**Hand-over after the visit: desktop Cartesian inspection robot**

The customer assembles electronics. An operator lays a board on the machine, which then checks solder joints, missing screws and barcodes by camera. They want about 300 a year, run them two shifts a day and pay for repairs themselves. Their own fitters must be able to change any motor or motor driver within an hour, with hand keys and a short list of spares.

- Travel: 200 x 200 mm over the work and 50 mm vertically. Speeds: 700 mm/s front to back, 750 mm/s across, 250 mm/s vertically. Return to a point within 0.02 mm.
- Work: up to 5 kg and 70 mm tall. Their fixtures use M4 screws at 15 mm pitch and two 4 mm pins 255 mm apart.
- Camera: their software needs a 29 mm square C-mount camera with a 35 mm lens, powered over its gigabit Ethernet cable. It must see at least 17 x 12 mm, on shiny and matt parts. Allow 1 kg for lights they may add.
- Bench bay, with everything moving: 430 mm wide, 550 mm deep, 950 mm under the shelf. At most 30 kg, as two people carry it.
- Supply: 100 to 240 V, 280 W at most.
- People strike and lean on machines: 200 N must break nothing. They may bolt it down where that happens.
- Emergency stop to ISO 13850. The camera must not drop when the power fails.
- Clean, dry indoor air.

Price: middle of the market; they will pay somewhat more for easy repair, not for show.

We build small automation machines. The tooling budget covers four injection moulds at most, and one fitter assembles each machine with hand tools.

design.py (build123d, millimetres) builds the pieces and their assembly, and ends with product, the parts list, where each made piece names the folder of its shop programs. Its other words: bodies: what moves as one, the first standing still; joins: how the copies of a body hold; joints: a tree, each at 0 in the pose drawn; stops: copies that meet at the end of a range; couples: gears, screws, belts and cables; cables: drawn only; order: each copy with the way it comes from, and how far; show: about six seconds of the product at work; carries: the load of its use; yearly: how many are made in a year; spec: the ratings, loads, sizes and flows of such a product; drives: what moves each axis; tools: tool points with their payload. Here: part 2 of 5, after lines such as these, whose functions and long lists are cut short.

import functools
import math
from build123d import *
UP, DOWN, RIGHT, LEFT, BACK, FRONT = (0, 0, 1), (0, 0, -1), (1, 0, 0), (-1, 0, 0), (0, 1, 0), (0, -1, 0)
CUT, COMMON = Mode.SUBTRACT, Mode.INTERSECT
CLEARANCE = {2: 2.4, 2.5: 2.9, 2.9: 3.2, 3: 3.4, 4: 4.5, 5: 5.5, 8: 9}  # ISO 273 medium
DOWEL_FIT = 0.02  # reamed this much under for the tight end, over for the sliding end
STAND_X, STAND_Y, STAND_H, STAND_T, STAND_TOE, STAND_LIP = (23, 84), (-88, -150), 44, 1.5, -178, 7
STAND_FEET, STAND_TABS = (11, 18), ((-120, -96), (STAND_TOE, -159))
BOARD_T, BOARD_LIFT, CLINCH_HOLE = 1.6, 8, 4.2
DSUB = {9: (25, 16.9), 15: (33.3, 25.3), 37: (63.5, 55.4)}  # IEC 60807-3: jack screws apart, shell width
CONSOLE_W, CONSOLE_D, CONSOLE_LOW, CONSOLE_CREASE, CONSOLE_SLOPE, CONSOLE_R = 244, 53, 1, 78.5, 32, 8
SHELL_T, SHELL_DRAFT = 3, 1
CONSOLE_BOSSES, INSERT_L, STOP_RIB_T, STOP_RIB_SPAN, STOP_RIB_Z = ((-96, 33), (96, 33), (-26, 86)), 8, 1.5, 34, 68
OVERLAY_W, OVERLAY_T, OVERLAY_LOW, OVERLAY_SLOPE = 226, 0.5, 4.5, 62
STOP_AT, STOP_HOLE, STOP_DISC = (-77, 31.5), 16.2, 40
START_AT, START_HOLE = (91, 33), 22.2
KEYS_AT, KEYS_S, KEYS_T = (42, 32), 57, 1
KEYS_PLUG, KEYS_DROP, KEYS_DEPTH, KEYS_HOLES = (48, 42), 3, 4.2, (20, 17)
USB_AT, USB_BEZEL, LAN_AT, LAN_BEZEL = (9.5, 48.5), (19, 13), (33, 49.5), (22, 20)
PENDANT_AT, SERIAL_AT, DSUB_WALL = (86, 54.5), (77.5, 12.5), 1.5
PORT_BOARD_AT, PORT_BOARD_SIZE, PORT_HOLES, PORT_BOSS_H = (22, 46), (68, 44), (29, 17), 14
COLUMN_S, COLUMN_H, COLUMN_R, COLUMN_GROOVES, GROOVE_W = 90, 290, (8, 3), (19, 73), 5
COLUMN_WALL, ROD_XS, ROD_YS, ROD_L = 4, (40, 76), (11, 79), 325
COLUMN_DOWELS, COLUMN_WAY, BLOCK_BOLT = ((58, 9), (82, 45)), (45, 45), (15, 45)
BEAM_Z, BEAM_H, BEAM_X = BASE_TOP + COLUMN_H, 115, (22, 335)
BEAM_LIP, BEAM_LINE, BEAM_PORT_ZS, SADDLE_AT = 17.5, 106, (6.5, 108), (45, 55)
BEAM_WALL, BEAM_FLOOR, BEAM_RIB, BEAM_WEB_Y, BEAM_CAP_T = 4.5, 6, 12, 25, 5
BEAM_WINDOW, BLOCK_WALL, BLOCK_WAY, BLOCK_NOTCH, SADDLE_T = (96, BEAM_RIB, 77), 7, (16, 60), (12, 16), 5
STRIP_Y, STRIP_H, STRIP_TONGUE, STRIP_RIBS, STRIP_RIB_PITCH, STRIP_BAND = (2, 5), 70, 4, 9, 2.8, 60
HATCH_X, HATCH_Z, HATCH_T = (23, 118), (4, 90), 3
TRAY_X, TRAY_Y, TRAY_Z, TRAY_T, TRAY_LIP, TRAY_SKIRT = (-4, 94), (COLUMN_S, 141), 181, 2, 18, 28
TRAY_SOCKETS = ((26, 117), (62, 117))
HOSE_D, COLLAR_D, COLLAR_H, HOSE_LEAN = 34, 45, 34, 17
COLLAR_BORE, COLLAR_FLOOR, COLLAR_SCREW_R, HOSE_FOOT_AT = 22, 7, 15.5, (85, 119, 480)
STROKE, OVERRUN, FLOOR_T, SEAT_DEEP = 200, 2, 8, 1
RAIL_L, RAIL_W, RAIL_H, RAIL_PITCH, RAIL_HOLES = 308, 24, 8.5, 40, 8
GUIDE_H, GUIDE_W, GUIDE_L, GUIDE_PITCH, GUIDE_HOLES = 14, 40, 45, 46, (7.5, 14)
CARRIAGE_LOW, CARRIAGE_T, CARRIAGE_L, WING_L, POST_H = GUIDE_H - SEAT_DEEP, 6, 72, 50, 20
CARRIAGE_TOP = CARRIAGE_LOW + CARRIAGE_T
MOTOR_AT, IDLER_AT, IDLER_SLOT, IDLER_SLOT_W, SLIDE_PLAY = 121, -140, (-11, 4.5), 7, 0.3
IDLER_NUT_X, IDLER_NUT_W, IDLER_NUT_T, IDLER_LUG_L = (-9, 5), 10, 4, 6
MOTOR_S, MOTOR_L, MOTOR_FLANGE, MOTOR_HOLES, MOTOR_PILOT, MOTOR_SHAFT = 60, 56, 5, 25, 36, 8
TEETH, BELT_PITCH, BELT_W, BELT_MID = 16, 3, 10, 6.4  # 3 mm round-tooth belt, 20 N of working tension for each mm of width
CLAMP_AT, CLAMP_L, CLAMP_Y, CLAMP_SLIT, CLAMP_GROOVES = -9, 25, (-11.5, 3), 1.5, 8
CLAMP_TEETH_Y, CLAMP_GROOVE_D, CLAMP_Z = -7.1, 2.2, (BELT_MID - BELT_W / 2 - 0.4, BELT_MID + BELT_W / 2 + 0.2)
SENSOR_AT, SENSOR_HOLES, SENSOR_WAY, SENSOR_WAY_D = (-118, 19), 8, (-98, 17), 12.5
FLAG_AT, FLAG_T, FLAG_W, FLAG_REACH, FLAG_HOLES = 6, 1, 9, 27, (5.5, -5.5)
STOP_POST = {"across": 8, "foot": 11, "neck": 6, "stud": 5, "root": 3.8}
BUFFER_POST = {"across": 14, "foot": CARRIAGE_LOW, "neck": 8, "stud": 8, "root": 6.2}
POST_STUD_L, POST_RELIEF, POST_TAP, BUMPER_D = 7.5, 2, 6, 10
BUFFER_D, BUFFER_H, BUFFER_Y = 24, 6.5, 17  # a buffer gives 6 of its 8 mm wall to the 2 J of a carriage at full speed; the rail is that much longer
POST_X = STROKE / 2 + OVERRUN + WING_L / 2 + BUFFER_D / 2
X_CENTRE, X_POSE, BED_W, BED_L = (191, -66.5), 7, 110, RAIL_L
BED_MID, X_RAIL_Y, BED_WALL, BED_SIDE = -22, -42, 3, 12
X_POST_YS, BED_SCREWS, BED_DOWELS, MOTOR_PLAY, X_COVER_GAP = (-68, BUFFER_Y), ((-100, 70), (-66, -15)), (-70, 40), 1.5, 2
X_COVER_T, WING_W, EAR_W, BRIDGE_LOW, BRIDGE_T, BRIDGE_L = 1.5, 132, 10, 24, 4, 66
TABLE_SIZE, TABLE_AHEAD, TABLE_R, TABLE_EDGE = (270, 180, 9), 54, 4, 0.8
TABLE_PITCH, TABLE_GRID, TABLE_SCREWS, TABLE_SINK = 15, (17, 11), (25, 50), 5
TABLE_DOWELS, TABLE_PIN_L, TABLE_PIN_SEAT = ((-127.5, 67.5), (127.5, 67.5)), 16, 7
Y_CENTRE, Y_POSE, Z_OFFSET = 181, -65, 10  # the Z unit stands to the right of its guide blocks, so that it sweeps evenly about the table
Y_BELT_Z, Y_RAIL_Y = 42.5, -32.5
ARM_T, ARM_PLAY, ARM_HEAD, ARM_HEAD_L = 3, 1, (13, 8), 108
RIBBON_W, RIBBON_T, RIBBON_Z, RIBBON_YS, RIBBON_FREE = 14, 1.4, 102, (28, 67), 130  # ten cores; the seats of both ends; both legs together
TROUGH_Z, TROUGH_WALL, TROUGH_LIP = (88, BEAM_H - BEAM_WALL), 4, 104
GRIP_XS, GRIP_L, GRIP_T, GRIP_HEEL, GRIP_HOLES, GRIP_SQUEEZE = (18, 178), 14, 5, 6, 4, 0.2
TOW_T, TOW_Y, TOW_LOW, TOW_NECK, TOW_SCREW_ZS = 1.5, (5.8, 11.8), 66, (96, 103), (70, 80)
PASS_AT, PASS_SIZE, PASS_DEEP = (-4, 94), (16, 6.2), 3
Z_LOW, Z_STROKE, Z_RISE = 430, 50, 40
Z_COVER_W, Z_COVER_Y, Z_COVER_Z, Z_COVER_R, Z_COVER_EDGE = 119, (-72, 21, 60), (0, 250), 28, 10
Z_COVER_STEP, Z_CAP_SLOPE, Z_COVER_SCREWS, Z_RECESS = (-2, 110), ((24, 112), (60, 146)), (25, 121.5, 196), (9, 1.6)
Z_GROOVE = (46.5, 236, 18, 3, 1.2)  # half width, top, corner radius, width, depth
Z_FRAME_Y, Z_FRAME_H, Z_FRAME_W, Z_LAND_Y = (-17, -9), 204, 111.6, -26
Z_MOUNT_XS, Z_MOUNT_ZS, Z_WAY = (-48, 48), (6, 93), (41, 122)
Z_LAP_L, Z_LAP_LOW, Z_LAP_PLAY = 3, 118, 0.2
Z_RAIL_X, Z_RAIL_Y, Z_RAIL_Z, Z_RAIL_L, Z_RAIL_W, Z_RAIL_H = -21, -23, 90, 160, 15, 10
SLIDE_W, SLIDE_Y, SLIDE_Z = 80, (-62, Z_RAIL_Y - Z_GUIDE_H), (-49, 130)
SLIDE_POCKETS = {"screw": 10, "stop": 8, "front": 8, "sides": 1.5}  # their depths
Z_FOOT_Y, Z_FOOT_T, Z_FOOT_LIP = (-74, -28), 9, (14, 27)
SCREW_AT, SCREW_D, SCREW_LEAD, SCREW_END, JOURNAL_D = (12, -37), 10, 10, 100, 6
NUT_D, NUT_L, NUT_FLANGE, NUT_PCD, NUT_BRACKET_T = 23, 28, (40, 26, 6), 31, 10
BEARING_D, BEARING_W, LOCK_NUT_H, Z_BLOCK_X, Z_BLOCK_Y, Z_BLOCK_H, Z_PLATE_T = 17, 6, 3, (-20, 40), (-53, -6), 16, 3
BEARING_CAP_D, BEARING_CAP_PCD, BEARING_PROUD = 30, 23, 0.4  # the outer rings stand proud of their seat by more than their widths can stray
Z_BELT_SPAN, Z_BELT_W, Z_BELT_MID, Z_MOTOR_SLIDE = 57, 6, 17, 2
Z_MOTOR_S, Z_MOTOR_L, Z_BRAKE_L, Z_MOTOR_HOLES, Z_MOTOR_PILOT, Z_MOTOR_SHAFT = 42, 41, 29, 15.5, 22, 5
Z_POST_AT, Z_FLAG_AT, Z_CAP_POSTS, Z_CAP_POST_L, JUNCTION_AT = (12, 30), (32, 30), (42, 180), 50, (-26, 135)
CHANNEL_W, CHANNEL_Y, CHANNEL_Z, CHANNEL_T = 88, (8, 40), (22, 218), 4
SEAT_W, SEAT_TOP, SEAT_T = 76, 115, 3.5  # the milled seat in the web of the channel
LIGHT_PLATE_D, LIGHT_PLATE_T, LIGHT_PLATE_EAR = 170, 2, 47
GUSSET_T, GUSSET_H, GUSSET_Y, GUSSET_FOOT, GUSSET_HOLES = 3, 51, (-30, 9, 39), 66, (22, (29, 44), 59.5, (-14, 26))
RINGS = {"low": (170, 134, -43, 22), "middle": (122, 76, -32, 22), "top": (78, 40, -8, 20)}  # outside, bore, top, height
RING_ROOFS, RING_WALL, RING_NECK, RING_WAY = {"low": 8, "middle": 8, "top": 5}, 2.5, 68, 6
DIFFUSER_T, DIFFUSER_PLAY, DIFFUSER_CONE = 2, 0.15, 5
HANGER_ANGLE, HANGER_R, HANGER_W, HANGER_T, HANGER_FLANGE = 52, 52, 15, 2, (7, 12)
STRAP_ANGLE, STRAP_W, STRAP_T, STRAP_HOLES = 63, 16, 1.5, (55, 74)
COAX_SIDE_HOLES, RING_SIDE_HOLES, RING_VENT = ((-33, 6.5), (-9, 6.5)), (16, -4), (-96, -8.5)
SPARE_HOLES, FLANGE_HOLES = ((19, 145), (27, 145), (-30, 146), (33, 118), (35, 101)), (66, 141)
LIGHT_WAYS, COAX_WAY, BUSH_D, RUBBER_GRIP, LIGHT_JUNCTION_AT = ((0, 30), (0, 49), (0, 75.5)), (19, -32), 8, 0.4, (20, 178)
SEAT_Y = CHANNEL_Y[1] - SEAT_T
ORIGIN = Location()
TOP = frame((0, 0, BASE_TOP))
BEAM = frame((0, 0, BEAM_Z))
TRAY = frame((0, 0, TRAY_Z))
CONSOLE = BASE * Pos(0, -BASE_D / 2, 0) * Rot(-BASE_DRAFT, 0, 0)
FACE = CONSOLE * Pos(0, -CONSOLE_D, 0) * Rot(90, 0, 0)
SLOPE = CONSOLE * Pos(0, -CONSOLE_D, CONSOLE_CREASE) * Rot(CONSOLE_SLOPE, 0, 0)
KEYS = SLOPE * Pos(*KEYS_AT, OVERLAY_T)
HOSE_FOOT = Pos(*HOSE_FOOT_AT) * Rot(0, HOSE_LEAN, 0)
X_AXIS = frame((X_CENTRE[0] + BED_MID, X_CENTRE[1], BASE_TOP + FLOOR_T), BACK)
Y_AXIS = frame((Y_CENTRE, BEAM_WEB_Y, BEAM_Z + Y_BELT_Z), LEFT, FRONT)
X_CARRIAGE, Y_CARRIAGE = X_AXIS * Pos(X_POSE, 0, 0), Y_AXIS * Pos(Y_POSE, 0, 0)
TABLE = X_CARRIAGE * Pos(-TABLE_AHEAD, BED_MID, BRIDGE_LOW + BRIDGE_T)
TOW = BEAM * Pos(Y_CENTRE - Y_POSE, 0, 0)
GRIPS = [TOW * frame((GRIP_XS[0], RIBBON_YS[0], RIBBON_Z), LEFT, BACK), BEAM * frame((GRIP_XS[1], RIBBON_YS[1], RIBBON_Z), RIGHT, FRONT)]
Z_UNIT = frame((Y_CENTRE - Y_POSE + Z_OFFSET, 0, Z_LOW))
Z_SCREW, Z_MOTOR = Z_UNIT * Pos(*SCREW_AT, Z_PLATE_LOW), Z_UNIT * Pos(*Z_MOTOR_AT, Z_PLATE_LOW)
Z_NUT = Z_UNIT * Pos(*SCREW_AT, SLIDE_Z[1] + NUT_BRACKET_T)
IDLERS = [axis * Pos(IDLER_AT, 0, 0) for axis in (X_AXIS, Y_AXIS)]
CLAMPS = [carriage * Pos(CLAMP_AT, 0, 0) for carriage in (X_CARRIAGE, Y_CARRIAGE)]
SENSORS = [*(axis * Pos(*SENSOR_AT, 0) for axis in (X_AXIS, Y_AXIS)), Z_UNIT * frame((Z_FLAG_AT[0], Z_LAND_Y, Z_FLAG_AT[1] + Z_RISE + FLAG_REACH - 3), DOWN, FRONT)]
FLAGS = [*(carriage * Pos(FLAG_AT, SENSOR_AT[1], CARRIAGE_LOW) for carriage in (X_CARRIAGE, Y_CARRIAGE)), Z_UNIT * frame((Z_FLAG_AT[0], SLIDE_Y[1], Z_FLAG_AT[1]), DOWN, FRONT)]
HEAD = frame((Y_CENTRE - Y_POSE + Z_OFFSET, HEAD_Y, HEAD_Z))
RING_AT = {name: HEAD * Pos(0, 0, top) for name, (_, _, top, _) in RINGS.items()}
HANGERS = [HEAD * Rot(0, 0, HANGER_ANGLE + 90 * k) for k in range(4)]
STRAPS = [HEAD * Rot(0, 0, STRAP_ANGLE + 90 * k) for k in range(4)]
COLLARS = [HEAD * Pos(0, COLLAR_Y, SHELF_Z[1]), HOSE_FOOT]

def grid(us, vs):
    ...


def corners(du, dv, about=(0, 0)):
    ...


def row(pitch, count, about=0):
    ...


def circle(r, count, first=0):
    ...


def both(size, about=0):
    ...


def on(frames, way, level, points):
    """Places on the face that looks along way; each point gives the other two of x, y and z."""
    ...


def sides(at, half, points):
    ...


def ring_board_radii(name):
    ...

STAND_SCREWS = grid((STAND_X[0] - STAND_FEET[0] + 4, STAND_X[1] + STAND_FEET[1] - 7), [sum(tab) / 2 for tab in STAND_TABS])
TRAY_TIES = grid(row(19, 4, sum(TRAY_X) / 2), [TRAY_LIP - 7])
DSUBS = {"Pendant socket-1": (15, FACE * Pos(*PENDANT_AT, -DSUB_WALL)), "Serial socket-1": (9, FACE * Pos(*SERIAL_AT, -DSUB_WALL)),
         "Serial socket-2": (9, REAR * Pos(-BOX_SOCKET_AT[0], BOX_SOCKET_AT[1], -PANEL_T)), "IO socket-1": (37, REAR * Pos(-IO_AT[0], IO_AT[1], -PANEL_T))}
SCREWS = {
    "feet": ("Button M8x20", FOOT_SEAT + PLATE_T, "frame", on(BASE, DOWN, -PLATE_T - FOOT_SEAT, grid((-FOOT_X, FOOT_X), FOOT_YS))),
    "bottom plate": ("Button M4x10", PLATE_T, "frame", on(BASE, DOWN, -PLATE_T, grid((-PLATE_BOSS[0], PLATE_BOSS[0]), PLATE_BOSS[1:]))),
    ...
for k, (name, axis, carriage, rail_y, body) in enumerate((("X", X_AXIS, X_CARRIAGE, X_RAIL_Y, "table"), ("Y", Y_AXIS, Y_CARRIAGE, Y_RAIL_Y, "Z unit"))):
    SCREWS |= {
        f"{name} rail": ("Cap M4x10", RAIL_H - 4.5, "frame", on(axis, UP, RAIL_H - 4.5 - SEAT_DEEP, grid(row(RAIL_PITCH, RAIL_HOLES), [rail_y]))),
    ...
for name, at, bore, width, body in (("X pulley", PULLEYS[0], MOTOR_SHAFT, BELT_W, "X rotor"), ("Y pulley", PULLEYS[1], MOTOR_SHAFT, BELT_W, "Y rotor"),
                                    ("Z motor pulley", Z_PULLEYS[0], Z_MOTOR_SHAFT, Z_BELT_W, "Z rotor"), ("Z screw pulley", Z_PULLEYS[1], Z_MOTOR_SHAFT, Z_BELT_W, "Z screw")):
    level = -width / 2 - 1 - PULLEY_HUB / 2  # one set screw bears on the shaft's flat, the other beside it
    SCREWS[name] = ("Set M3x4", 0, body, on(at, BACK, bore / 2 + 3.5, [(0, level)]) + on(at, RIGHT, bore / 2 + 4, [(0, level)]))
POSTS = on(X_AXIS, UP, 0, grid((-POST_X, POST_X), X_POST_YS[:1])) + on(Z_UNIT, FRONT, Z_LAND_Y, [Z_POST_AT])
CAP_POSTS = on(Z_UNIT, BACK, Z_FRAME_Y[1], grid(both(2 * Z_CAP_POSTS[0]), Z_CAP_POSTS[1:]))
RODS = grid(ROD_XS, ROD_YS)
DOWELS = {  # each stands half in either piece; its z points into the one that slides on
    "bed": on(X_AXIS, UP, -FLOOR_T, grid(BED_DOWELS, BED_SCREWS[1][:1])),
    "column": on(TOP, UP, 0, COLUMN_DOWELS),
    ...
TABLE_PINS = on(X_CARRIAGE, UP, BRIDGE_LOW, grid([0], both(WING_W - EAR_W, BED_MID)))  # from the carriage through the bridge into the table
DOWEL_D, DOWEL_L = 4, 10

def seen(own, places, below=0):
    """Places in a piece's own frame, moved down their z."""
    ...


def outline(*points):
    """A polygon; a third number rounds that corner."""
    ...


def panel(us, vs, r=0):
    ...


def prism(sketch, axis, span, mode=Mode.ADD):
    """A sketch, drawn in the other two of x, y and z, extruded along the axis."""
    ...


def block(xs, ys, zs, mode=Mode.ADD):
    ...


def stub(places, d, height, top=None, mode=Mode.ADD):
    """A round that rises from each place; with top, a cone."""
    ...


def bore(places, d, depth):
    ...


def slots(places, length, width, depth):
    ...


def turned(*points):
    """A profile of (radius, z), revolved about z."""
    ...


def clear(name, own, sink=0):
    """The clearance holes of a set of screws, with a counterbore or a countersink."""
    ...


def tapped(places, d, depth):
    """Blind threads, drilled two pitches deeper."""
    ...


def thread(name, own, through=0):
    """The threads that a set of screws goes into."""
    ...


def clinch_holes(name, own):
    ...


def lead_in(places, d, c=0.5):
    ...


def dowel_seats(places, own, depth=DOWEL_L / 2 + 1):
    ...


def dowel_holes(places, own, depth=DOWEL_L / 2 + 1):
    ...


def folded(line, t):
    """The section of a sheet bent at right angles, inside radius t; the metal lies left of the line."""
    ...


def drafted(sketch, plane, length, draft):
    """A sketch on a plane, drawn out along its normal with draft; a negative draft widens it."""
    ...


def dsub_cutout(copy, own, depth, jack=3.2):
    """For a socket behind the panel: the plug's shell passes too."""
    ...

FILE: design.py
def make_stand():
    (x0, x1), (rear, front), t = STAND_X, STAND_Y, STAND_T
    with BuildPart() as stand:
        prism(folded([(x0 - STAND_FEET[0], 0), (x0 + t, 0), (x0 + t, STAND_H - t), (x1 - t, STAND_H - t), (x1 - t, 0), (x1 + STAND_FEET[1], 0)], t), "y", (STAND_TOE, rear))
        prism(outline((rear, 0), (STAND_TOE, 0), (STAND_TOE, 5), (front, STAND_H - 2 * t), (front, STAND_H), (rear, STAND_H)), "x", (0, 2 * x1), COMMON)
        for ys in ((STAND_TABS[0][1], rear), (STAND_TABS[1][1], STAND_TABS[0][0])):  # the legs are cut back between the feet
            block((0, 2 * x1), ys, (0, 3 * t), CUT)
        prism(folded([(front, STAND_H), (front - 2.5 * t, STAND_H), (front - 2.5 * t, STAND_H - STAND_LIP)], t), "x", (x0 + 3 * t, x1 - 3 * t))
        clear("stand", TOP)
        for x, y in STAND_SCREWS[:2]:  # the left feet are slotted
            block((0, x), both(CLEARANCE[3], y), (0, t), CUT)
    return stand.part


# ---- console
def console_body(inset=0):
    """The console's outer body, or with an inset the room inside it."""
    slope, r = Plane(CONSOLE.inverse() * SLOPE).offset(-inset), CONSOLE_R - inset
    with BuildPart() as body:
        add(drafted(panel(both(CONSOLE_W - 2 * inset), (CONSOLE_LOW + inset, 2 * CONSOLE_CREASE)), Plane.XZ, CONSOLE_D - inset, SHELL_DRAFT))
        split(bisect_by=slope, keep=Keep.BOTTOM)
        fillet([e for e in body.edges() if abs(e.center().X) > CONSOLE_W / 4 and e.center().Y < -1 and e.center().Z > 10], r)
        if not inset:
            fillet([e for e in body.edges() if e.center().Z < CONSOLE_LOW + 2 and e.center().Y < -1], 2.5)
    return body.part


def console_front_tools():
    """What the mould's front half forms in the wall: the wells of the screw bosses and the ports."""
    face = CONSOLE.inverse() * FACE
    with BuildPart() as tools:
        stub(on(ORIGIN, FRONT, -INSERT_L - 1, CONSOLE_BOSSES), 6.4, CONSOLE_D - INSERT_L, top=7.6)
        for at, (w, h) in ((USB_AT, USB_BEZEL), (LAN_AT, LAN_BEZEL)):
            extrude(face * panel(both(w + 0.6, at[0]), both(h + 0.6, at[1]), 1), amount=-SHELL_T)
    return tools.part


def console_slope_tools():
    slope = CONSOLE.inverse() * SLOPE
    with BuildPart() as tools:
        stub(on(slope, DOWN, 0, [STOP_AT]), STOP_HOLE, SHELL_T)
        stub(on(slope, DOWN, 0, [START_AT]), START_HOLE, SHELL_T)
        extrude(slope * keys_window(), amount=-SHELL_T)
    return tools.part


def keys_window():
    return panel(both(KEYS_PLUG[0] + 0.4, KEYS_AT[0]), both(KEYS_PLUG[1] + 0.4, KEYS_AT[1] - KEYS_DROP), 2)


def make_console():
    face = CONSOLE.inverse() * FACE
    with BuildPart() as console:
        add(console_body())
        with BuildPart(mode=CUT) as room:
            add(console_body(SHELL_T))
            stub(on(ORIGIN, FRONT, 0, CONSOLE_BOSSES), 10, CONSOLE_D, top=12.6, mode=CUT)
            stub(seen(CONSOLE, SCREWS["port board"][3], BOARD_T + PORT_BOSS_H), 6.6, PORT_BOSS_H, top=6, mode=CUT)
            for x in both(STOP_RIB_SPAN, STOP_AT[0]):  # ribs lead a blow on the stop button into the base's wall
                add(drafted(panel(both(STOP_RIB_T, x), (STOP_RIB_Z, 2 * CONSOLE_CREASE)), Plane.XZ, CONSOLE_D, -0.5), mode=CUT)
        add(console_front_tools(), mode=CUT)
        add(console_slope_tools(), mode=CUT)
        bore(on(ORIGIN, BACK, 0, CONSOLE_BOSSES), 5, INSERT_L + 1)
        stub(seen(CONSOLE, SCREWS["port board"][3], BOARD_T + PORT_BOSS_H), 2.1, PORT_BOSS_H, top=2.4, mode=CUT)
        for copy, (x, z) in (("Pendant socket-1", PENDANT_AT), ("Serial socket-1", SERIAL_AT)):  # the wall is thinned in front of each flange
            extrude(face * Pos(0, 0, -SHELL_T) * panel(both(DSUB[DSUBS[copy][0]][0] + 8, x), both(13.4, z), 1), amount=SHELL_T - DSUB_WALL, mode=CUT)
            dsub_cutout(copy, CONSOLE, DSUB_WALL)
    return console.part


def make_face_overlay():
    with BuildPart() as overlay:
        prism(panel(both(OVERLAY_W), (OVERLAY_LOW, CONSOLE_CREASE)), "z", (0, OVERLAY_T))
        for at, (w, h) in ((USB_AT, USB_BEZEL), (LAN_AT, LAN_BEZEL)):
            prism(panel(both(w + 0.4, at[0]), both(h + 0.4, at[1]), 1), "z", (0, OVERLAY_T), CUT)
        for copy in ("Pendant socket-1", "Serial socket-1"):
            dsub_cutout(copy, FACE, DSUB_WALL + OVERLAY_T, 7)  # the jack screws bear on the wall
    return overlay.part


def make_slope_overlay():
    with BuildPart() as overlay:
        prism(panel(both(OVERLAY_W), (0, OVERLAY_SLOPE)), "z", (0, OVERLAY_T))
        prism(keys_window(), "z", (0, OVERLAY_T), CUT)
        bore([Pos(*STOP_AT, OVERLAY_T)], STOP_HOLE, OVERLAY_T)
        bore([Pos(*START_AT, OVERLAY_T)], START_HOLE, OVERLAY_T)
    return overlay.part


def make_stop_disc():
    with BuildPart() as disc:
        turned((STOP_HOLE / 2, 0), (STOP_DISC / 2, 0), (STOP_DISC / 2, OVERLAY_T), (STOP_HOLE / 2, OVERLAY_T))
    return disc.part


def make_key_frame():
    (w, h), (hx, hy) = KEYS_PLUG, KEYS_HOLES
    with BuildPart() as keys:
        prism(panel(both(KEYS_S), both(KEYS_S), 1.5), "z", (0, KEYS_T))
        prism(panel(both(w), both(h, -KEYS_DROP), 2), "z", (-KEYS_DEPTH, 0))
        a, b, c, d = w / 2 - 2, h / 2 - 2, hx - 4, hy - 4  # a cross-shaped room for the display and the keys
        quarter = [(a, d, 3.2), (c, d, 2), (c, b, 3.2)]
        half = quarter + [(-x, y, r) for x, y, r in quarter[::-1]]
        prism(outline(*[(x, y - KEYS_DROP, r) for x, y, r in half + [(-x, -y, r) for x, y, r in half]]), "z", (-KEYS_DEPTH, KEYS_T), CUT)
        thread("key board", KEYS, KEYS_DEPTH + KEYS_T)
    return keys.part


def make_key_film():
    """The membrane over both keys; the program number shines through it."""
    with BuildPart() as film:
        prism(panel(both(KEYS_S), both(KEYS_S), 1.5), "z", (KEYS_T, KEYS_T + OVERLAY_T))
    return film.part


# ---- column and beam
def column_outline(x1, right):
    return outline((0, 0, COLUMN_R[0]), (x1, 0, right), (x1, COLUMN_S, right), (0, COLUMN_S, COLUMN_R[1]))


def column_section():
    inner = (COLUMN_WALL, COLUMN_S - COLUMN_WALL)
    with BuildSketch() as section:
        add(column_outline(COLUMN_S, COLUMN_R[1]))
        with BuildSketch(mode=CUT) as hollow:
            add(panel(inner, inner, 4))
            for y in COLUMN_GROOVES:
                add(panel((-4, 9.5), both(16, y), 2), mode=CUT)
            for x, y in RODS:
                add(panel(both(16, x), (-8, y + 8) if y < COLUMN_S / 2 else (y - 8, COLUMN_S + 8), 7.5), mode=CUT)
            add(panel(both(9, COLUMN_DOWELS[0][0]), (-8, COLUMN_DOWELS[0][1] + 4.5), 4), mode=CUT)
            add(panel((COLUMN_DOWELS[1][0] - 4.5, COLUMN_S + 8), both(9, COLUMN_DOWELS[1][1]), 4), mode=CUT)
            add(panel((-8, BLOCK_BOLT[0] + 5), both(10, BLOCK_BOLT[1]), 4.5), mode=CUT)
        for y in COLUMN_GROOVES:  # T-slots
            add(panel((-1, 3), both(GROOVE_W, y)), mode=CUT)
            add(panel((2.5, 6), both(9, y), 0.5), mode=CUT)
        with Locations(*RODS):
            Circle(CLEARANCE[8] / 2, mode=CUT)
    return section.sketch


def make_column():
    with BuildPart() as column:
        prism(column_section(), "z", (0, COLUMN_H))
        dowel_holes(DOWELS["column"], TOP)
        dowel_seats(DOWELS["beam"], TOP)
        thread("block bolt", TOP)
        thread("tray", TOP, COLUMN_WALL)
    return column.part


def beam_section(stock=0):
    rear, web, low, high = COLUMN_S - BEAM_WALL, BEAM_WEB_Y + FLOOR_T, BEAM_RIB, BEAM_H - BEAM_RIB
    (floor, roof), back = TROUGH_Z, RIBBON_YS[1]
    trough = [(BEAM_WEB_Y, floor, 0.5), (back, floor, 0.5), (back, roof, 0.5), (BEAM_WEB_Y, roof, 2), (BEAM_WEB_Y, TROUGH_LIP, 1)]
    with BuildSketch() as section:
        add(panel((0, COLUMN_S), (0, BEAM_H), 1))
        add(panel((1, COLUMN_S - 1), (-stock, 1)))
        add(outline((-1, BEAM_LIP), (4, BEAM_LIP, 0.5), (4, low, 1), (BEAM_WEB_Y, low, 1), *trough, (13, TROUGH_LIP, 2), (13, BEAM_H - BEAM_FLOOR, 2),
                    (4, BEAM_H - BEAM_FLOOR, 2), (4, BEAM_H - BEAM_LIP, 0.5), (-1, BEAM_H - BEAM_LIP)), mode=CUT)
        add(outline((web, BEAM_FLOOR, 2), (67, BEAM_FLOOR, 2), (67, low, 2), (rear, low), (rear, high, 2),
                    (back + TROUGH_WALL, high, 2), (back + TROUGH_WALL, floor - TROUGH_WALL, 2), (web, floor - TROUGH_WALL, 2)), mode=CUT)
        add(panel((-1, 0.5), both(1, BEAM_LINE)), mode=CUT)
    return section.sketch


def axis_holes(name, own, axis, rail_y):
    """What the X bed and the beam's web both get: rail seat, motor seat, idler slot, sensor and buffer posts."""
    at = own.inverse() * axis
    extrude(at * panel(both(2 * RAIL_L), (rail_y - RAIL_W / 2 - 1.5, rail_y + RAIL_W / 2)), amount=-SEAT_DEEP, mode=CUT)
    thread(f"{name} rail", own, FLOOR_T - SEAT_DEEP)
    thread(f"{name} motor", own, FLOOR_T)
    thread(f"{name} sensor", own, FLOOR_T)
    bore(on(at, UP, 0, [(MOTOR_AT, 0)]), MOTOR_PILOT + 0.1, FLOOR_T)
    lead_in(on(at, DOWN, -FLOOR_T, [(MOTOR_AT, 0)]), MOTOR_PILOT + 0.1)
    extrude(at * Pos(IDLER_AT, 0, 0) * panel(IDLER_SLOT, both(IDLER_SLOT_W), 2.6), amount=-FLOOR_T, mode=CUT)
    clear(f"{name} tension", own)
    bore(on(at, UP, 0, grid((-POST_X, POST_X), [BUFFER_Y])), BUFFER_POST["stud"], FLOOR_T)
    bore(on(at, UP, 0, [SENSOR_WAY]), SENSOR_WAY_D, FLOOR_T)


def make_beam():
    with BuildPart() as beam:
        prism(beam_section(), "x", BEAM_X)
        axis_holes("Y", BEAM, Y_AXIS, Y_RAIL_Y)
        prism(panel((0, BEAM_WINDOW[0]), BEAM_WINDOW[1:], 6), "y", (COLUMN_S - BEAM_WALL, COLUMN_S), CUT)  # the motor goes in here
        bore(on(ORIGIN, DOWN, 0, RODS), 8, BEAM_RIB)
        dowel_holes(DOWELS["beam"], BEAM)
        thread("end block", BEAM)
        thread("end cap", BEAM)
        thread("hatch", BEAM, BEAM_WALL)
        clear("fixed grip", BEAM)
        stub(seen(BEAM, SCREWS["fixed grip"][3], -10), 6.5, COLUMN_S, mode=CUT)  # these screws go in through the rear wall
    return beam.part


def make_end_block():
    with BuildPart() as end:
        prism(column_outline(BEAM_X[0], 0), "z", (0, BEAM_H))
        prism(panel((10, COLUMN_S - 7), (14, BEAM_H - 14), 8.5), "x", (BLOCK_WALL, BEAM_X[0]), CUT)  # cable room
        prism(panel((STRIP_Y[0] - 0.1, STRIP_Y[1] + 0.1), both(STRIP_H + 2, BEAM_H / 2), 1.55), "x", (BEAM_X[0] - STRIP_TONGUE - 0.5, BEAM_X[0]), CUT)
        clear("end block", BEAM, 4.5)
        clear("saddle", BEAM, 4)
        clear("block bolt", BEAM, 5.2)
        prism(panel(both(BLOCK_NOTCH[0], BLOCK_WAY[0]), both(BLOCK_NOTCH[1], BLOCK_WAY[1])), "z", (0, 14), CUT)  # open, for leads that have their plugs on
    return end.part


def make_end_cap():
    with BuildPart() as cap:
        prism(panel((0, COLUMN_S), (0, BEAM_H), 1), "x", (BEAM_X[1], BEAM_X[1] + BEAM_CAP_T))
        clear("end cap", BEAM)
        stub(seen(BEAM, SCREWS["Y tension"][3]), 6.5, BEAM_CAP_T, mode=CUT)
    return cap.part


def strip_section():
    with BuildSketch() as section:
        add(panel(STRIP_Y, both(STRIP_H, BEAM_H / 2), 0.5))
        for z in row(STRIP_RIB_PITCH, STRIP_RIBS, STRIP_BAND):
            add(outline((STRIP_Y[0], z - 0.7), (STRIP_Y[0] + 0.7, z), (STRIP_Y[0], z + 0.7)), mode=CUT)
    return section.sketch


STRIP_X = (BEAM_X[0] - STRIP_TONGUE, BEAM_X[1] - 0.5)


def make_beam_strip():
    with BuildPart() as strip:
        prism(strip_section(), "x", STRIP_X)
        clear("strip", BEAM)
    return strip.part


def make_motor_hatch():
    with BuildPart() as hatch:
        prism(panel(HATCH_X, HATCH_Z, 3), "y", (COLUMN_S, COLUMN_S + HATCH_T))
        clear("hatch", BEAM)
        thread("hose foot", BEAM, HATCH_T)
        slots(on(ORIGIN, BACK, COLUMN_S + HATCH_T, grid([39], row(8, 6, Y_BELT_Z))), 18, 4, HATCH_T)  # air for the motor
    return hatch.part


def make_hose_foot():
    wall = COLUMN_S + HATCH_T - HOSE_FOOT_AT[1]
    with BuildPart() as foot:
        prism(folded([(24, 0), (wall, 0), (wall, -36)], HATCH_T), "x", both(48))
        prism(outline((-24, wall), (24, wall), (24, 24, 12), (-24, 24, 12)), "z", (-36, 0), COMMON)
        bore([ORIGIN], COLLAR_BORE, HATCH_T)
        clear("rear collar", HOSE_FOOT)
        clear("hose foot", HOSE_FOOT)
    return foot.part


def make_hose_collar():
    r, c = COLLAR_D / 2, 0.5
    with BuildPart() as collar:
        turned((COLLAR_BORE / 2 + c, 0), (r - c, 0), (r, c), (r, COLLAR_H - c), (r - c, COLLAR_H), (HOSE_D / 2 + 0.1 + c, COLLAR_H), (HOSE_D / 2 + 0.1, COLLAR_H - c),
               (HOSE_D / 2 + 0.1, COLLAR_FLOOR), (COLLAR_BORE / 2 + c, COLLAR_FLOOR), (COLLAR_BORE / 2, COLLAR_FLOOR - c), (COLLAR_BORE / 2, c))
        thread("head collar", COLLARS[0], COLLAR_FLOOR)
        bore(seen(COLLARS[0], SCREWS["head hose"][3], -1), 4, 8)
    return collar.part


def make_rear_bracket():
    (x0, x1), (y0, y1), t = TRAY_X, TRAY_Y, TRAY_T
    with BuildPart() as tray:
        prism(folded([(y0, TRAY_LIP), (y0, -t), (y1, -t), (y1, TRAY_LIP)], t), "x", (x0 + 2.5 * t, x1 - 2.5 * t))
        prism(panel((x0 + 2.5 * t, x1 - 2.5 * t), (-TRAY_LIP, TRAY_LIP), 3), "y", TRAY_Y, COMMON)
        prism(folded([(x1, -TRAY_SKIRT), (x1, 0), (x0, 0), (x0, -TRAY_SKIRT)], t), "y", (y0 + 2.5 * t, y1 - 2.5 * t))
        clear("tray", TRAY)
        bore(on(ORIGIN, UP, 0, TRAY_SOCKETS), 16.2, t)
        bore(on(ORIGIN, BACK, y1, TRAY_TIES), 4.4, t)  # for cable ties; the key reaches the screws through them
        bore(sides(Pos((x0 + x1) / 2, 0, 0), (x1 - x0) / 2, grid((y0 + 10, y0 + 25), [6 - TRAY_SKIRT])), 3.4, t)
    return tray.part


# ---- X axis and table
def bed_section():
    y0, y1 = both(BED_W, BED_MID)
    return outline((y0, -FLOOR_T, 0.5), (y1, -FLOOR_T, 0.5), (y1, BED_SIDE, 0.5), (y1 - BED_WALL, BED_SIDE, 0.5), (y1 - BED_WALL, 0, 1.5),
                   (y0 + BED_WALL, 0, 1.5), (y0 + BED_WALL, BED_SIDE, 0.5), (y0, BED_SIDE, 0.5))


def make_x_bed():
    with BuildPart() as bed:
        prism(bed_section(), "x", both(BED_L))
        axis_holes("X", X_AXIS, X_AXIS, X_RAIL_Y)
        bore(seen(X_AXIS, POSTS[:2]), STOP_POST["stud"], FLOOR_T)
        clear("bed", X_AXIS)
        dowel_holes(DOWELS["bed"], X_AXIS, FLOOR_T)
    return bed.part


def make_x_cover():
    end, top = BED_L / 2 + X_COVER_GAP + X_COVER_T, POST_H + X_COVER_T
    with BuildPart() as cover:
        prism(folded([(end, 0.5 - FLOOR_T), (end, top), (-end, top), (-end, 0.5 - FLOOR_T)], X_COVER_T), "y", both(BED_W, BED_MID))
        clear("X cover", X_AXIS)
    return cover.part


def carriage_holes(name, own):
    clear(f"{name} guides", own, CARRIAGE_T - 2.8)
    clear(f"{name} clamp", own, CARRIAGE_T - 2.8)
    thread(f"{name} flag", own, CARRIAGE_T)


def make_x_carriage():
    (y0, y1), (g0, g1) = both(WING_W, BED_MID), both(GUIDE_W, X_RAIL_Y)
    half = [(WING_L / 2, y0, 2), (WING_L / 2, g0, 5.2), (CARRIAGE_L / 2, g0, 2), (CARRIAGE_L / 2, g1, 2), (WING_L / 2, g1, 5.2), (WING_L / 2, y1, 2)]
    with BuildPart() as carriage:
        prism(outline(*half, *[(-x, y, r) for x, y, r in half[::-1]]), "z", (CARRIAGE_LOW, BRIDGE_LOW))
        block(both(CARRIAGE_L), (y0 + EAR_W, y1 - EAR_W), (CARRIAGE_TOP, BRIDGE_LOW), CUT)  # the cover passes between the ears
        carriage_holes("X", X_CARRIAGE)
        thread("bridge", X_CARRIAGE, BRIDGE_LOW - CARRIAGE_LOW)
        dowel_seats(TABLE_PINS, X_CARRIAGE, BRIDGE_LOW - CARRIAGE_LOW)
    return carriage.part


def make_table_bridge():
    with BuildPart() as bridge:
        prism(panel(both(BRIDGE_L), both(WING_W + 4, BED_MID), 4), "z", (BRIDGE_LOW, BRIDGE_LOW + BRIDGE_T))
        clear("bridge", X_CARRIAGE)
        thread("table", X_CARRIAGE, BRIDGE_T)
        bore(seen(X_CARRIAGE, TABLE_PINS, -BRIDGE_T), CLEARANCE[DOWEL_D], BRIDGE_T)  # the table's dowels pass freely
    return bridge.part


def make_table():
    length, width, t = TABLE_SIZE
    screws = corners(*TABLE_SCREWS, (TABLE_AHEAD, 0))
    holes = [p for p in grid(row(TABLE_PITCH, TABLE_GRID[0]), row(TABLE_PITCH, TABLE_GRID[1])) if min(math.dist(p, s) for s in screws) > 8]
    with BuildPart() as table:
        prism(panel(both(length), both(width), TABLE_R), "z", (0, t))
        chamfer(table.edges().group_by(Axis.Z)[-1], TABLE_EDGE)
        bore(on(ORIGIN, UP, t, holes), 4, t)  # M4 fixture grid
        bore(on(ORIGIN, UP, t, TABLE_DOWELS), DOWEL_D + DOWEL_FIT, t)
        clear("table", TABLE, TABLE_SINK)
        dowel_holes(seen(ORIGIN, TABLE_PINS, -BRIDGE_T), TABLE)
    return table.part


def make_belt_clamp():
    """The belt's ends are pushed sideways into the slit, where their teeth lie in the drilled grooves."""
    low, high = CLAMP_Z
    with BuildPart() as clamp:
        block(both(CLAMP_L), CLAMP_Y, (low, CARRIAGE_LOW))
        bore(on(ORIGIN, DOWN, low, grid(row(BELT_PITCH, CLAMP_GROOVES), [CLAMP_TEETH_Y])), CLAMP_GROOVE_D, high - low)
        block(both(CLAMP_L), (CLAMP_TEETH_Y - CLAMP_SLIT, CLAMP_TEETH_Y), (low, high), CUT)
        thread("X clamp", CLAMPS[0])
    return clamp.part


def make_idler_nut():
    """Lies under the floor with its lug in the slot, where a screw from the end face draws the belt tight."""
    with BuildPart() as nut:
        prism(panel(IDLER_NUT_X, both(IDLER_NUT_W), 1.5), "z", (-FLOOR_T - IDLER_NUT_T, -FLOOR_T))
        prism(panel((IDLER_NUT_X[0], IDLER_NUT_X[0] + IDLER_LUG_L), both(IDLER_SLOT_W - SLIDE_PLAY), 1.5), "z", (-FLOOR_T, -1))
        thread("X idler", IDLERS[0], IDLER_NUT_T)
        thread("X tension", IDLERS[0], IDLER_LUG_L)
    return nut.part


def hexagon_post(across, foot, neck, stud, root):
    c = 0.6
    with BuildPart() as post:
        prism(outline(*circle(across / math.sqrt(3), 6)), "z", (0, foot))
        turned((0, -POST_STUD_L), (stud / 2 - c, -POST_STUD_L), (stud / 2, c - POST_STUD_L), (stud / 2, -POST_RELIEF), (root / 2, -POST_RELIEF), (root / 2, 0), (neck / 2, 0),
               (neck / 2, POST_H - 0.3), (neck / 2 - 0.3, POST_H), (0, POST_H))
        tapped([Pos(0, 0, POST_H)], 3, POST_TAP)
    return post.part


def make_stop_post():
    """Carries the X cover; on Z, with a bumper on its neck, it ends the travel."""
    return hexagon_post(**STOP_POST)


def make_buffer_post():
    """With a buffer on its neck it ends the travel of X or Y, and it carries the cover."""
    return hexagon_post(**BUFFER_POST)


def make_home_flag():
    with BuildPart() as flag:
        prism(folded([(0.5, -6.5), (0.5, 0), (-FLAG_W, 0)], FLAG_T), "x", both(20))
        block((-FLAG_REACH, 0), both(FLAG_T), (-6.5, -2.5))
        clear("X flag", FLAGS[0])
    return flag.part


# ---- Y carriage and Z unit
def y_carriage_section(stock=0):
    middle, reach = Y_BELT_Z - BEAM_H / 2, BEAM_WEB_Y + 1
    inner, top = STRIP_H / 2 + ARM_PLAY, reach + ARM_HEAD[1]
    half = [(inner + ARM_T, CARRIAGE_LOW, 1), (inner + ARM_T, reach, 0.5), (inner + ARM_HEAD[0], reach, 0.5), (inner + ARM_HEAD[0], top, 0.5), (inner, top, 0.5), (inner, CARRIAGE_TOP, 0.8)]
    with BuildSketch() as section:
        add(outline(*[(middle + y, z, r) for y, z, r in half], *[(middle - y, z, r) for y, z, r in half[::-1]]))
        add(panel(both(2 * (inner + ARM_T - 1), middle), (CARRIAGE_LOW - stock, CARRIAGE_TOP)))
        for y in both(2 * inner + ARM_HEAD[0], middle):
            add(panel(both(ARM_HEAD[0] - 1, y), (reach + 1, top + stock)))
    return section.sketch

def make_y_carriage():
    step = Y_RAIL_Y + GUIDE_W / 2
    with BuildPart() as carriage:
        prism(y_carriage_section(), "x", both(ARM_HEAD_L, -Z_OFFSET))
        for s in (-1, 1):  # the heads reach past the Z slide, so that the Z unit comes off whole; the plate is short where it meets the buffers
            ends = (CARRIAGE_L / 2, -BEAM_H, 0), (CARRIAGE_L / 2, step, 0), (WING_L / 2, step, 8.2), (WING_L / 2, BEAM_H, 0), (ARM_HEAD_L, BEAM_H, 0), (ARM_HEAD_L, -BEAM_H, 0)
            prism(outline(*[(s * x, y, r) for x, y, r in ends]), "z", (0, BEAM_WEB_Y + 1), CUT)
        x, y, top = -PASS_AT[0], Y_BELT_Z - PASS_AT[1], BEAM_WEB_Y + 1 + ARM_HEAD[1]  # the flat cable's cores lie side by side in a gap of the upper arm
        slots([Pos(x, y, top)], *PASS_SIZE, top)
        block(both(PASS_SIZE[0], x), (-BEAM_H, y), (top - PASS_DEEP, top), CUT)
        carriage_holes("Y", Y_CARRIAGE)
        thread("tow arm", Y_CARRIAGE)
        thread("Z frame", Y_CARRIAGE, ARM_HEAD[1])
        dowel_seats(DOWELS["Z frame"], Y_CARRIAGE, ARM_HEAD[1])
    return carriage.part


def make_tow_arm():
    """Reaches from the carriage over the guide blocks into the trough."""
    (front, rear), (low, high), seat, end, (x0, x1) = TOW_Y, TOW_NECK, RIBBON_YS[0], CARRIAGE_L / 2, both(GRIP_L, GRIP_XS[0])
    with BuildPart() as arm:
        prism(folded([(x0, seat - TOW_T), (end, seat - TOW_T), (end, front)], TOW_T), "z", (TOW_LOW, high))
        prism(outline((front, TOW_LOW), (rear, TOW_LOW), (rear, low, 0.5), (seat, low), (seat, high), (front, high)), "x", (x0, 2 * end), COMMON)
        prism(panel((x0, x1), (RIBBON_Z - RIBBON_W / 2 - GRIP_HEEL, RIBBON_Z + RIBBON_W / 2 + 0.5), 1), "y", (seat - TOW_T, seat))
        clear("tow arm", TOW)
        clear("moving grip", TOW)
    return arm.part


def make_cable_grip():
    """Stands on its heel and squeezes the flat cable against its seat."""
    with BuildPart() as grip:
        prism(panel(both(GRIP_L), (-RIBBON_W / 2 - GRIP_HEEL, RIBBON_W / 2 + 0.5), 1), "z", (0, GRIP_T))
        block(both(GRIP_L), (-RIBBON_W / 2, RIBBON_W), (0, RIBBON_T - GRIP_SQUEEZE), CUT)
        thread("moving grip", GRIPS[0], GRIP_T)
    return grip.part


def make_z_frame():
    front, rear = Z_FRAME_Y
    sensor_z = (Z_UNIT.inverse() * SENSORS[2]).position.Z
    with BuildPart() as plate:
        block(both(Z_FRAME_W), Z_FRAME_Y, (0, Z_FRAME_H))
        prism(panel(both(Z_RAIL_W + 5, Z_RAIL_X), both(Z_RAIL_L - 4, Z_RAIL_Z + 2), 2), "y", (Z_LAND_Y, front))  # the rail's land and shoulder
        block((Z_RAIL_X - Z_RAIL_W, Z_RAIL_X + Z_RAIL_W / 2), (Z_LAND_Y, Z_RAIL_Y), (0, Z_FRAME_H), CUT)
        prism(panel(both(15, Z_FLAG_AT[0]), both(26, sensor_z), 3), "y", (Z_LAND_Y, front))
        prism(panel(both(12, Z_POST_AT[0]), both(12, Z_POST_AT[1]), 3), "y", (Z_LAND_Y, front))
        clear("Z frame", Z_UNIT, rear - front)
        dowel_holes(DOWELS["Z frame"], Z_UNIT, rear - front)
        for name in ("Z rail", "Z sensor", "bearing block", "Z bottom", "Z cover"):
            thread(name, Z_UNIT)
        tapped(seen(Z_UNIT, POSTS[2:]), STOP_POST["stud"], POST_STUD_L + 1.5)
        dowel_seats(DOWELS["bearing block"], Z_UNIT)
        bore(seen(Z_UNIT, CAP_POSTS), 3, rear - front)
        thread("junction", Z_UNIT)
        bore(on(ORIGIN, BACK, rear, [Z_WAY]), 10, rear - front)
    return plate.part


def make_z_slide():
    (front, rear), (low, high) = SLIDE_Y, SLIDE_Z
    stop = (Z_POST_AT[1] - Z_RISE - OVERRUN - BUMPER_D / 2, Z_POST_AT[1] + Z_STROKE - Z_RISE + OVERRUN + BUMPER_D / 2)
    with BuildPart() as slide:
        block(both(SLIDE_W), SLIDE_Y, SLIDE_Z)
        prism(panel(both(NUT_D + 3, SCREW_AT[0]), (stop[1] + 6, 2 * high), 8.5), "y", (rear - SLIDE_POCKETS["screw"], rear), CUT)  # room for screw and nut
        prism(panel(both(BUMPER_D + 1, Z_POST_AT[0]), stop, 5.2), "y", (rear - SLIDE_POCKETS["stop"], rear), CUT)  # its ends meet the stop
        prism(panel((0, 34), (stop[0], high - 18), 8.5), "y", (front, front + SLIDE_POCKETS["front"]), CUT)  # lightening
        for side in (-1, 1):
            prism(panel((front + 4, rear - 2), (low + 6, low + 39), 3.2), "x", (side * (SLIDE_W / 2 - SLIDE_POCKETS["sides"]), side * SLIDE_W), CUT)
        clear("slide", Z_UNIT, rear - front - 6.5)
        for name in ("Z flag", "nut bracket", "Z foot"):
            thread(name, Z_UNIT)
        dowel_seats(DOWELS["Z foot"], Z_UNIT)
    return slide.part


def make_z_foot():
    (front, rear), top = Z_FOOT_Y, SLIDE_Z[0]
    with BuildPart() as foot:
        block(both(SLIDE_W), Z_FOOT_Y, (top - Z_FOOT_T, top))
        block(both(SLIDE_W), (front, front + Z_FOOT_LIP[0]), (top - Z_FOOT_T - Z_FOOT_LIP[1], top))
        clear("Z foot", Z_UNIT)
        dowel_holes(DOWELS["Z foot"], Z_UNIT)
        thread("head", Z_UNIT)
        dowel_seats(DOWELS["head"], Z_UNIT)
    return foot.part


def make_nut_bracket():
    """Floats on its screws until the nut has been run up to the bearings, which sets it in line."""
    with BuildPart() as bracket:
        prism(panel(both(NUT_FLANGE[0] + 2), (SLIDE_Y[0] - SCREW_AT[1], 15), 3), "z", (-NUT_BRACKET_T, 0))
        bore([ORIGIN], NUT_D + 0.1, NUT_BRACKET_T)
        lead_in([ORIGIN], NUT_D + 0.1)
        clear("nut bracket", Z_NUT)
        thread("ball nut", Z_NUT, NUT_BRACKET_T)
    return bracket.part


def bearing_cap_room():
    return panel(both(BEARING_CAP_D + 2), (-BEARING_CAP_D, BEARING_CAP_D / 2 + 1), 5.2)


def make_bearing_block():
    with BuildPart() as housing:
        prism(panel([x - SCREW_AT[0] for x in Z_BLOCK_X], [y - SCREW_AT[1] for y in Z_BLOCK_Y], 3), "z", (-Z_BLOCK_H, 0))
        bore([ORIGIN], BEARING_D, 2 * BEARING_W)  # H7 for two 706 bearings
        bore([ORIGIN], BEARING_D - 3, Z_BLOCK_H)
        prism(bearing_cap_room(), "z", (-BEARING_PROUD, 0), CUT)
        lead_in([Pos(0, 0, -BEARING_PROUD)], BEARING_D)
        thread("bearing cap", Z_SCREW)
        dowel_holes(DOWELS["bearing block"], Z_SCREW)
        clear("bearing block", Z_SCREW)
        thread("motor plate", Z_SCREW)
    return housing.part


def make_bearing_cap():
    """Bears on the outer rings alone, and so preloads the pair."""
    with BuildPart() as cap:
        stub([ORIGIN], BEARING_CAP_D, Z_PLATE_T)
        bore([Pos(0, 0, Z_PLATE_T)], BEARING_D - 3, Z_PLATE_T)
        clear("bearing cap", Z_SCREW)
    return cap.part


def make_z_motor_plate():
    motor = Pos(0, Z_BELT_SPAN, Z_PLATE_T) * Rot(0, 0, 90)
    with BuildPart() as plate:
        prism(panel([x - SCREW_AT[0] for x in Z_BLOCK_X], (Z_BLOCK_Y[0] - SCREW_AT[1], Z_BELT_SPAN + Z_MOTOR_S / 2 + 3), 3), "z", (0, Z_PLATE_T))
        prism(bearing_cap_room(), "z", (0, Z_PLATE_T), CUT)
        slots([motor], Z_MOTOR_PILOT + 0.4 + 2 * Z_MOTOR_SLIDE, Z_MOTOR_PILOT + 0.4, Z_PLATE_T)
        slots(on(motor, UP, 0, corners(Z_MOTOR_HOLES, Z_MOTOR_HOLES)), CLEARANCE[3] + 2 * Z_MOTOR_SLIDE, CLEARANCE[3], Z_PLATE_T)
        clear("bearing block", Z_SCREW)
        clear("motor plate", Z_SCREW)
    return plate.part


def make_z_bottom_plate():
    half = Z_FRAME_W / 2 - 1.5
    with BuildPart() as plate:
        prism(outline((-half, -6, 2), (-half, Z_COVER_Y[0] + 4, 9), (half, Z_COVER_Y[0] + 4, 9), (half, -6, 2)), "z", (-Z_PLATE_T, 0))
        prism(panel(both(SLIDE_W + 2), (SLIDE_Y[0] - 1, SLIDE_Y[1] + 1), 1.5), "z", (-Z_PLATE_T, 0), CUT)
        clear("Z bottom", Z_UNIT)
    return plate.part


def z_cover_outline(inset, low):
    half, top, r = Z_COVER_W / 2 - inset, Z_COVER_Z[1] - inset, Z_COVER_R - inset
    return outline((-half, low), (half, low), (half, top, r), (-half, top, r))


def z_cover_body(inset=0):
    """The front cover's outer body up to the seam, or with an inset the room inside it, which is open below."""
    front, seam, _ = Z_COVER_Y
    low = Z_COVER_Z[0] - inset
    with BuildPart() as body:
        add(drafted(z_cover_outline(inset, low), Plane.XZ.offset(-seam), seam - front - inset, SHELL_DRAFT))
        fillet([e for e in body.faces().sort_by(Axis.Y)[0].edges() if e.center().Z > low + 10], Z_COVER_EDGE - inset)
    return body.part


def z_cover_groove():
    half, top, r, w, deep = Z_GROOVE
    arch = lambda g: outline((-half - g, -20), (half + g, -20), (half + g, top + g, r + g), (-half - g, top + g, r + g))
    floor = Plane.XZ.offset(-Z_COVER_Y[0] - deep)
    with BuildPart() as groove:
        add(drafted(arch(w / 2 - 0.3), floor, 2 * deep, -15))
        add(drafted(arch(0.3 - w / 2), floor, 2 * deep, 15), mode=CUT)
        block(both(Z_COVER_W), Z_COVER_Y[:2], (-30, -10), CUT)
    return groove.part


def z_cover_screw_pins(side):
    """What a side slide of the mould forms: three recesses with their holes."""
    seats = [p for p in seen(Z_UNIT, SCREWS["Z cover"][3]) if p.position.X * side > 0]
    with BuildPart() as pins:
        stub(seats, Z_RECESS[0] - 0.4, 4, top=Z_RECESS[0] + 0.6)
        stub(seen(ORIGIN, seats, SHELL_T), CLEARANCE[3], SHELL_T)
    return pins.part


def z_seam_lap(inset, low, length, draft=SHELL_DRAFT):
    """What lies inside the half lap at which the cover holds its cap."""
    return drafted(z_cover_outline(inset, low), Plane.XZ.offset(-Z_COVER_Y[1]), length, draft)


def z_cover_rebate():
    return z_seam_lap(SHELL_T / 2, Z_LAP_LOW - 1, Z_LAP_L + 0.3)


def make_z_cover():
    (step_y, step_z), seam = Z_COVER_STEP, Z_COVER_Y[1]
    with BuildPart() as cover:
        add(z_cover_body())
        add(z_cover_body(SHELL_T), mode=CUT)
        add(z_cover_rebate(), mode=CUT)
        prism(outline((step_y, -20), (seam + 1, -20), (seam + 1, step_z + 0.8), (step_y, step_z)), "x", both(2 * Z_COVER_W), CUT)  # clears the beam
        add(z_cover_groove(), mode=CUT)
        for side in (-1, 1):
            add(z_cover_screw_pins(side), mode=CUT)
    return cover.part


def z_cap_body(inset=0):
    """The rear cap's outer body, or with an inset the room inside it."""
    _, seam, rear = Z_COVER_Y
    (y1, z1), (y2, z2) = Z_CAP_SLOPE
    slope = Plane((0, y1, z1), x_dir=RIGHT, z_dir=(0, z1 - z2, y2 - y1)).offset(inset)
    with BuildPart() as body:
        add(drafted(z_cover_outline(inset, Z_COVER_STEP[1] + 1 + inset), Plane((0, seam, 0), x_dir=LEFT, z_dir=BACK), rear - seam - inset, SHELL_DRAFT))
        split(bisect_by=slope, keep=Keep.TOP)
        fillet(body.faces().sort_by(Axis.Y)[-1].edges().sort_by(Axis.Z)[0], 20 - inset)
        fillet([e for e in body.faces().sort_by(Axis.Y)[-1].edges() if e.center().Z > Z_COVER_Z[1] - 2 * SHELL_T], 18 - inset)
    return body.part


def z_cap_wells():
    with BuildPart() as wells:
        stub(seen(Z_UNIT, SCREWS["Z cap"][3]), 7.5, 20, top=8.7)
        stub(seen(Z_UNIT, SCREWS["Z cap"][3], SHELL_T), CLEARANCE[3], SHELL_T)
    return wells.part


def make_z_cap():
    with BuildPart() as cap:
        add(z_cap_body())
        with BuildPart(mode=CUT) as room:
            add(z_cap_body(SHELL_T))
            stub(seen(Z_UNIT, SCREWS["Z cap"][3], SHELL_T), 12, 20, top=13.2, mode=CUT)
        add(z_cap_wells(), mode=CUT)
        with BuildPart():
            add(z_seam_lap(SHELL_T / 2 + Z_LAP_PLAY, Z_LAP_LOW, Z_LAP_L))
            add(z_seam_lap(SHELL_T, Z_LAP_LOW - 1, Z_LAP_L, -SHELL_DRAFT), mode=CUT)
    return cap.part


# ---- optical head
def channel_section():
    half, (front, rear), t = CHANNEL_W / 2, CHANNEL_Y, CHANNEL_T
    return outline((-half, front, 0.5), (t - half, front, 0.5), (t - half, rear - t, 1.5), (half - t, rear - t, 1.5), (half - t, front, 0.5), (half, front, 0.5), (half, rear, 0.5), (-half, rear, 0.5))


def make_head_channel():
    with BuildPart() as channel:
        prism(channel_section(), "z", CHANNEL_Z)
        prism(panel(both(SEAT_W), (0, SEAT_TOP), 5.2), "y", (CHANNEL_Y[0], SEAT_Y), CUT)
        for name in ("head", "lens guard", "camera post"):
            clear(name, HEAD)
        for name in ("gussets", "shelf", "clip", "tab", "light junction"):
            thread(name, HEAD, CHANNEL_T)
        dowel_holes(DOWELS["head"], HEAD, CHANNEL_T)
        bore(on(ORIGIN, BACK, CHANNEL_Y[1], SPARE_HOLES), 3, CHANNEL_T)
        bore(on(ORIGIN, LEFT, -CHANNEL_W / 2, grid(GUSSET_HOLES[:1], (77, 102))), 4, CHANNEL_T)  # for a side light
        bore(on(ORIGIN, LEFT, -CHANNEL_W / 2, grid(GUSSET_HOLES[:1], FLANGE_HOLES)), 2.5, CHANNEL_T)
    return channel.part


def gusset(side):
    (toe, knee, rear), x = GUSSET_Y, CHANNEL_W / 2
    line = [(x, GUSSET_H), (x, 0), (GUSSET_FOOT, 0)]
    with BuildPart() as plate:
        prism(folded([(side * u, z) for u, z in line][::side], GUSSET_T), "y", (toe, rear))
        prism(outline((rear, 0), (toe, 0), (toe, 14, 3), (knee, GUSSET_H, 3), (rear, GUSSET_H, 2)), "x", both(2 * GUSSET_FOOT), COMMON)
        clear("gussets", HEAD)
        clear("gusset feet", HEAD)
    return plate.part


def make_right_gusset():
    return gusset(1)


def make_left_gusset():
    with BuildPart() as left:
        add(mirror(gusset(1), Plane.YZ, mode=Mode.PRIVATE))
    return left.part


def make_light_plate():
    with BuildPart() as plate:
        with BuildSketch() as shape:
            Circle(LIGHT_PLATE_D / 2)
            add(outline((-LIGHT_PLATE_D / 2, 0), (LIGHT_PLATE_D / 2, 0), (LIGHT_PLATE_D / 2, LIGHT_PLATE_EAR, 2), (-LIGHT_PLATE_D / 2, LIGHT_PLATE_EAR, 2)))
            Circle(RINGS["top"][1] / 2, mode=CUT)
        extrude(amount=-LIGHT_PLATE_T)
        clear("coax", HEAD)
        clear("hanger tops", HEAD)
        clinch_holes("gusset feet", HEAD)
        bore(seen(HEAD, on(HANGERS, UP, 0, [(HANGER_R, -HANGER_FLANGE[0])])), 7, LIGHT_PLATE_T)  # the driver reaches the hangers' feet
        bore(on(ORIGIN, UP, 0, LIGHT_WAYS), BUSH_D, LIGHT_PLATE_T)
        bore(on(ORIGIN, UP, 0, grid((-75, 75), [10])), 4.5, LIGHT_PLATE_T)  # for a shade
    return plate.part


def make_ring_hanger():
    low, high, reach = RINGS["middle"][2], -LIGHT_PLATE_T, HANGER_FLANGE[1]
    with BuildPart() as hanger:
        prism(folded([(-reach, low), (HANGER_T / 2, low), (HANGER_T / 2, high - HANGER_T), (reach, high - HANGER_T)], HANGER_T), "x", both(HANGER_W, HANGER_R))
        clinch_holes("hanger tops", HANGERS[0])
        clear("hanger feet", HANGERS[0])
    return hanger.part


def make_ring_strap():
    (middle, _, high, _), (outside, _, low, _) = RINGS["middle"], RINGS["low"]
    with BuildPart() as strap:
        prism(folded([(STRAP_HOLES[0] - 4.5, high), (middle / 2 + STRAP_T, high), (middle / 2 + STRAP_T, low), (outside / 2 - 1.5, low)], STRAP_T), "y", both(STRAP_W))
        clear("strap tops", STRAPS[0])
        clear("strap feet", STRAPS[0])
    return strap.part


def ring_profile(name):
    """Half the section of a light's housing: a roof and an outer wall with a step for the diffuser."""
    outside, inside, top, height = RINGS[name]
    r, wall, c = outside / 2, outside / 2 - RING_WALL, 0.5
    neck = -LIGHT_PLATE_T - top if name == "top" else 0
    roof = [(RING_NECK / 2, 0), (RING_NECK / 2, neck - c), (RING_NECK / 2 - c, neck)] if neck else []
    seam = [(r, 3.8 - height), (r - 0.4, 3.8 - height), (r - 0.4, c - height), (r - 0.4 - c, -height)] if name == "low" else [(r, c - height), (r - c, -height)]
    return [(inside / 2, -RING_ROOFS[name]), (wall - 0.5, -RING_ROOFS[name]), (wall - 0.5, diffuser_top(name)), (wall, diffuser_top(name)), (wall, -height), *seam[::-1], (r, -c), (r - c, 0), *roof,
            (inside / 2 + c, neck), (inside / 2, neck - c)]


def diffuser_top(name):
    return DIFFUSER_T + 1 - RINGS[name][3]


def ring_way(name):
    return 0, sum(ring_board_radii(name)) / 2


def ring_housing(name, screws):
    with BuildPart() as housing:
        turned(*ring_profile(name))
        for each in (f"{name} board", *screws):
            thread(each, RING_AT[name])
        stub([Pos(*ring_way(name), -RING_ROOFS[name])], RING_WAY, RINGS[name][3], mode=CUT)
        wall = lambda angle, z: on(Rot(0, 0, angle), RIGHT, RINGS[name][0] / 2, [(0, z)])
        if name == "middle":  # for side brackets
            tapped([p for k in range(4) for p in wall(RING_SIDE_HOLES[0] + 90 * k, RING_SIDE_HOLES[1])], 3, 4)
        if name == "top":  # a breather
            bore(wall(*RING_VENT), 1.8, 2 * RING_WALL)
    return housing.part


def make_low_ring():
    return ring_housing("low", ["strap feet"])


def make_middle_ring():
    return ring_housing("middle", ["strap tops", "hanger feet"])


def make_top_ring():
    return ring_housing("top", ["coax"])


def diffuser_profile(name):
    """An opal ring that closes the light below and inside; the low one has a cone that faces the work."""
    outside, inside, _, height = RINGS[name]
    r0, r1, low, top, high = inside / 2, outside / 2 - RING_WALL - DIFFUSER_PLAY, 1 - height, diffuser_top(name), -RING_ROOFS[name] - 0.2
    foot, corner = [(r0, low)], [(r0 + DIFFUSER_T, top)]
    if name == "low":
        foot = [(r0, low + DIFFUSER_CONE), (r0 + DIFFUSER_CONE, low)]
        corner = [(r0 + DIFFUSER_CONE + 1, top), (r0 + DIFFUSER_T, low + DIFFUSER_CONE + 1)]
    return [*foot, (r1, low), (r1, top), *corner, (r0 + DIFFUSER_T, high), (r0, high)]


def diffuser(name):
    with BuildPart() as ring:
        turned(*diffuser_profile(name))
    return ring.part


def make_low_diffuser():
    return diffuser("low")


def make_middle_diffuser():
    return diffuser("middle")


def make_top_diffuser():
    return diffuser("top")
